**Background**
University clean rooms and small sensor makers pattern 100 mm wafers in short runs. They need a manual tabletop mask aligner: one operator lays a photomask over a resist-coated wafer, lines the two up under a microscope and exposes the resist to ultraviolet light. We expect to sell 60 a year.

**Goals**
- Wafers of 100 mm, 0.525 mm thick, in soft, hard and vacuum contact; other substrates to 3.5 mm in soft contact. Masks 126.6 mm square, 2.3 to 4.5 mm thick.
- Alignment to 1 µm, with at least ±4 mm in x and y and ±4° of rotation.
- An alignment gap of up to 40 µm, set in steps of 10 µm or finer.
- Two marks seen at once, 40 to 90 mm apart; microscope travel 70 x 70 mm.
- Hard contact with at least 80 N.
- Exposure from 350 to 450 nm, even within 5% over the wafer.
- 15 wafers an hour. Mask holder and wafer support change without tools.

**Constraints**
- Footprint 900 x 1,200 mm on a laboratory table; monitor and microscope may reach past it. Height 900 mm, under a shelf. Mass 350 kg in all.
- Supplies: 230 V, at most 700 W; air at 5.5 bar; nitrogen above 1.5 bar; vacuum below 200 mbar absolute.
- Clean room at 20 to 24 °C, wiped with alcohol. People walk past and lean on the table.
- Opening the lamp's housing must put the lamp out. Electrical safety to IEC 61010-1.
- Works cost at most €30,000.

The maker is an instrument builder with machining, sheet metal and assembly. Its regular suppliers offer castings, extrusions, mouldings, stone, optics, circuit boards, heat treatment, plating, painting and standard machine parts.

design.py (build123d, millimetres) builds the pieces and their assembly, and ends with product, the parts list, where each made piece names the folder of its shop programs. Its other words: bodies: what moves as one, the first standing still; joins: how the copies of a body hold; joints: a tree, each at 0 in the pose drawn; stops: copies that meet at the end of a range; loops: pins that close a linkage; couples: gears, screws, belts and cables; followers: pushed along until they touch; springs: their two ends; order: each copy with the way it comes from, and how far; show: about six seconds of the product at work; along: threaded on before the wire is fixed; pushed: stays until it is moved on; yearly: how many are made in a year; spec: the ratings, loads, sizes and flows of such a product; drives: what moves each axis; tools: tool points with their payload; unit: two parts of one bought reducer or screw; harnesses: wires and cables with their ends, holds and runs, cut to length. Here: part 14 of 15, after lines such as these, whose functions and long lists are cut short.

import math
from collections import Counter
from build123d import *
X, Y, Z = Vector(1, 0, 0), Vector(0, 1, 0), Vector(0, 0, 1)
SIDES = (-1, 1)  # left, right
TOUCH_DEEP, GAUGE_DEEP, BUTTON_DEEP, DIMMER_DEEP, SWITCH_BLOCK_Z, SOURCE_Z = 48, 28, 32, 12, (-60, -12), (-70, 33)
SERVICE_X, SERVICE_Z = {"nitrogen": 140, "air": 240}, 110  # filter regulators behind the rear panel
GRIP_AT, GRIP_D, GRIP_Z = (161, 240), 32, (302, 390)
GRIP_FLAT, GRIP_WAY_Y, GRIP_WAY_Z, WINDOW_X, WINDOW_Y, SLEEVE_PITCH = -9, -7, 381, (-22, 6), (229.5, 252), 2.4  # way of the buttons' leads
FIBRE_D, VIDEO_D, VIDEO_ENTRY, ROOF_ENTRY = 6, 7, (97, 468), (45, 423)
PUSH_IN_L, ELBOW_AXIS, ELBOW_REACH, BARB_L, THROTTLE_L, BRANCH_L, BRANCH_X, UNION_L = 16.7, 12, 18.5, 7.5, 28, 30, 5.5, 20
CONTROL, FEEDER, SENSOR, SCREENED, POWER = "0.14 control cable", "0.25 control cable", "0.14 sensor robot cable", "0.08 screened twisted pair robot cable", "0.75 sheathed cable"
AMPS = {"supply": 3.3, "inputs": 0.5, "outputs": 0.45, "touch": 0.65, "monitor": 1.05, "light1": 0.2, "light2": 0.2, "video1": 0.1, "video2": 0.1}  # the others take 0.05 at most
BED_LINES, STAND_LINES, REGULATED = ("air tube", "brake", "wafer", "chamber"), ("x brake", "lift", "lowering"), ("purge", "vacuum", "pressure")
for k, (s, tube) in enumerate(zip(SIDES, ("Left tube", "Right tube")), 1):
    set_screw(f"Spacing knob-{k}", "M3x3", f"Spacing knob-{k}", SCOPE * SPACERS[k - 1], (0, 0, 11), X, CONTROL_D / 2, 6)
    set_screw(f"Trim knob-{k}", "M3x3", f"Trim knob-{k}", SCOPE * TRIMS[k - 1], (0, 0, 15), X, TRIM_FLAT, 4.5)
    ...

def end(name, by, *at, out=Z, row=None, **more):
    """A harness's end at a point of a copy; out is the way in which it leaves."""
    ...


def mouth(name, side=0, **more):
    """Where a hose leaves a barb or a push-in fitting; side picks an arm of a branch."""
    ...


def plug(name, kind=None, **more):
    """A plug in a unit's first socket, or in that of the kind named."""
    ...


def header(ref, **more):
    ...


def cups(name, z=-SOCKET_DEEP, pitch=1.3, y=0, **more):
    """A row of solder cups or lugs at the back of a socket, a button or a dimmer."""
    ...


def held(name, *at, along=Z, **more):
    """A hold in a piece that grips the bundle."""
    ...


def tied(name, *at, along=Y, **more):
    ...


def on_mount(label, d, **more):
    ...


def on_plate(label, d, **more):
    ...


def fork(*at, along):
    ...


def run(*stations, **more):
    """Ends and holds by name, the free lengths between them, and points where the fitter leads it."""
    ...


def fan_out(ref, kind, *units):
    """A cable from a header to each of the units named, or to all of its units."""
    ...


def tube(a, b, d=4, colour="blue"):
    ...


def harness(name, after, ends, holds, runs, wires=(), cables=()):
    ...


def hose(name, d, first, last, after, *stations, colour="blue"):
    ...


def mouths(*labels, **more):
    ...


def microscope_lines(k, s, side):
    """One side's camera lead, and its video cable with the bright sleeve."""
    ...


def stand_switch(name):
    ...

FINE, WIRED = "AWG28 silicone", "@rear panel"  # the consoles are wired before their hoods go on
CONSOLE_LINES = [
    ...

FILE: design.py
    harness("Panel", WIRED, {**header("J7"), "touch": plug("Touch panel-1"), "gauge1": plug("Pressure switch-1"), "gauge2": plug("Pressure switch-2")},
            {"plate": on_plate("panel", 7.2), "fork": fork(200, 300, 115, along=(1, -1.5, 0))},
            [run("J7", 145, (178, 465, 135), (155, 452, 102), "plate", 145, "fork", 70, "touch"), run("fork", 130, "gauge1"), run("fork", 140, "gauge2")],
            cables=fan_out("J7", FEEDER, "touch") + fan_out("J7", CONTROL, "gauge1", "gauge2")),
    harness("Ethernet", WIRED, {"a": plug("Controller-1"), "b": plug("Touch panel-1", "RJ45")}, {}, [run("a", 120, "b")], cables=[{"kind": "Cat6", "d": 4.5, "from": "a", "to": "b"}]),
    harness("Monitor feed", WIRED, {**header("J11"), "monitor": cups("monitor socket")}, {"pillar": on_mount("monitor", 4.4)},
            [run("J11", 105, "pillar", 110, "monitor")], cables=fan_out("J11", SCREENED)),
    harness("Monitor cable", "@monitor", {"a": end("monitor socket", "M12 8", 0, 0, 12, row=X, exit=list(Z)), "b": plug("Monitor-1")},
            {name: tied("Monitor mast-1", 0, 19.1, z, along=Z) for name, z in (("foot", 340), ("head", 390))},
            [run("a", 180, "foot", 50, "head", 390, (300, 660, 425), (380, 540, 395), "b")],
            cables=[{"kind": "black monitor cable, two screened pairs and supply", "d": 6, "from": "a", "to": "b", "amps": AMPS["monitor"]}]),
    *[hose(f"{line.title()} link", 6, f"{line} service outlet", end(f"{line} union", "fitting", 0, 0, UNION_L), WIRED, 180) for line in SERVICE_X],
    hose("Nitrogen supply", 6, "nitrogen union", "nitrogen supply", WIRED, 325, (170, 600, 12), (175, 480, 10)),
    hose("Vacuum supply", 6, "vacuum union", "vacuum supply", WIRED, 325, (190, 600, 10)),
    hose("Air supply", 6, "air union", "air supply", WIRED, 125, (209, 668, 14)),
    hose("Purge feed", 4, "nitrogen tap", "purge in", WIRED, 120),
    hose("Chamber feed", 4, "chamber valve", "vacuum in", WIRED, 170, (232, 300, 70)),
    hose("Air tube feed", 4, "air tap", "pressure in", WIRED, 225),
    hose("Chamber gauge", 4, "vacuum out", mouth("vacuum branch", 1), WIRED, 100, (200, 245, 35)),
    hose("Air tube gauge", 4, "pressure out", mouth("pressure branch", 1), WIRED, 100, (252, 245, 35))]
GRIP_WAY = (GRIP_AT[0], GRIP_AT[1] + GRIP_WAY_Y)
SCOPE_LINES = [
    *[each for k, (s, side) in enumerate(zip(SIDES, ("Left", "Right")), 1) for each in microscope_lines(k, s, side)],
    harness("Light guides", "@viewing head",
            {**{f"ferrule{k}": end(f"Fibre ferrule-{k}", "mould", 0, 0, 12) for k in (1, 2)}, **{f"source{k}": end(f"Light source-{k}", "fitting", 0, 0, SOURCE_Z[1]) for k in (1, 2)}},
            {label: on_mount(label, d) for label, d in (("overhang", FIBRE_D), ("ledge", 2 * FIBRE_D), ("corner", 2 * FIBRE_D))},
            [run("ferrule1", 275, (-140, 85, 380), "ledge", 97, "corner", 445, (-130, 400, 425), (-220, 435, 390), "source1"),
             run("ferrule2", 300, (150, 90, 385), (90, 135, 418), "overhang", 110, "ledge"), run("corner", 425, (-120, 400, 425), (-185, 445, 390), "source2")],
            cables=[{"kind": "black light guide, glass bundle in silicone", "d": FIBRE_D, "from": f"ferrule{k}", "to": f"source{k}"} for k in (1, 2)]),
    hose("Lift hose", 4, "lift in stand", "lift on jack", "@jack", 67, (2, 245, 454)),
    hose("Lowering hose", 4, "lowering in stand", "lowering on jack", "lowering in stand", 90, (2, 245, 470), (0, 215, 472)),
    hose("X brake hose", 3, "x brake in stand", mouth("x brake inlet", after="@stand"), "x brake in stand", 80, (-12, 250, 405), (-12, 246, 382)),
    *[harness(f"Lift reed {name}", "@stand", {"socket": cups("stand socket", y=y), name: end(f"Lift reed-{k}", "lead", 0, 3, 0, out=Y, row=X, pitch=1.2)}, {}, [run("socket", *via, name)], stand_switch(name))
      for k, (name, y, via) in enumerate((("down", -1.2, (120, (15, 236, 428), (5, 220, 455))), ("up", -3.6, (145, (18, 230, 440), (14, 215, 485)))), 1)],
    *[harness(f"Grip button {name}", "@stand", {"socket": cups("stand socket", y=y), name: end(f"Grip button-{k}", "lead", 0, 0, -6, out=-Z, row=X, pitch=1.2)},
              {hold: held(f"Lead sleeve-{n}", 0, -s * SLEEVE_PITCH / 2, 3) for n, hold in enumerate(("window", "tongue"), 1)},
              [run("socket", 125, (15, 240 + 4 * s, 412), (-5 - 3 * s, 234, 392), "window", 123, "tongue", *via, name)], stand_switch(name))
      for k, (s, name, y, via) in enumerate(((-1, "x", 1.2, (64, (GRIP_WAY[0] + 1, GRIP_WAY[1] + 2, 372))), (1, "y", 3.6, (38, (GRIP_WAY[0] - 1, GRIP_WAY[1], 374)))), 1)],
    harness("Umbilical", "stand socket", {**mouths(*[f"{line} on {at}" for line in STAND_LINES for at in ("stand", "console")]),
                                          **{label: end(label, "M12 8", 0, 0, 12, row=X) for label in ("stand socket", "console socket")}},
            {"stand": fork(-132, 274, 424, along=(-1.5, 2, -1.5)), "console": fork(-172, 404, 356, along=(1.2, 1, -3))},
            [run("stand socket", 59, "stand"), run("stand", 395, (-200, 330, 360), (-255, 375, 385), (-215, 390, 410), "console", cover="spiral"), run("console", 47, "console socket"),
             *[each for line, a, b in zip(STAND_LINES, (80, 84, 92), (84, 89, 96)) for each in (run(f"{line} on stand", a, "stand"), run("console", b, f"{line} on console"))]],
            cables=[{"kind": "black 8x0.14 robot cable", "d": 5, "from": "stand socket", "to": "console socket", "amps": 0.05},
                    *[tube(f"{line} on stand", f"{line} on console", colour="black") for line in STAND_LINES]])]


product = {
    "name": "Manual tabletop mask aligner",
    "yearly": 60,
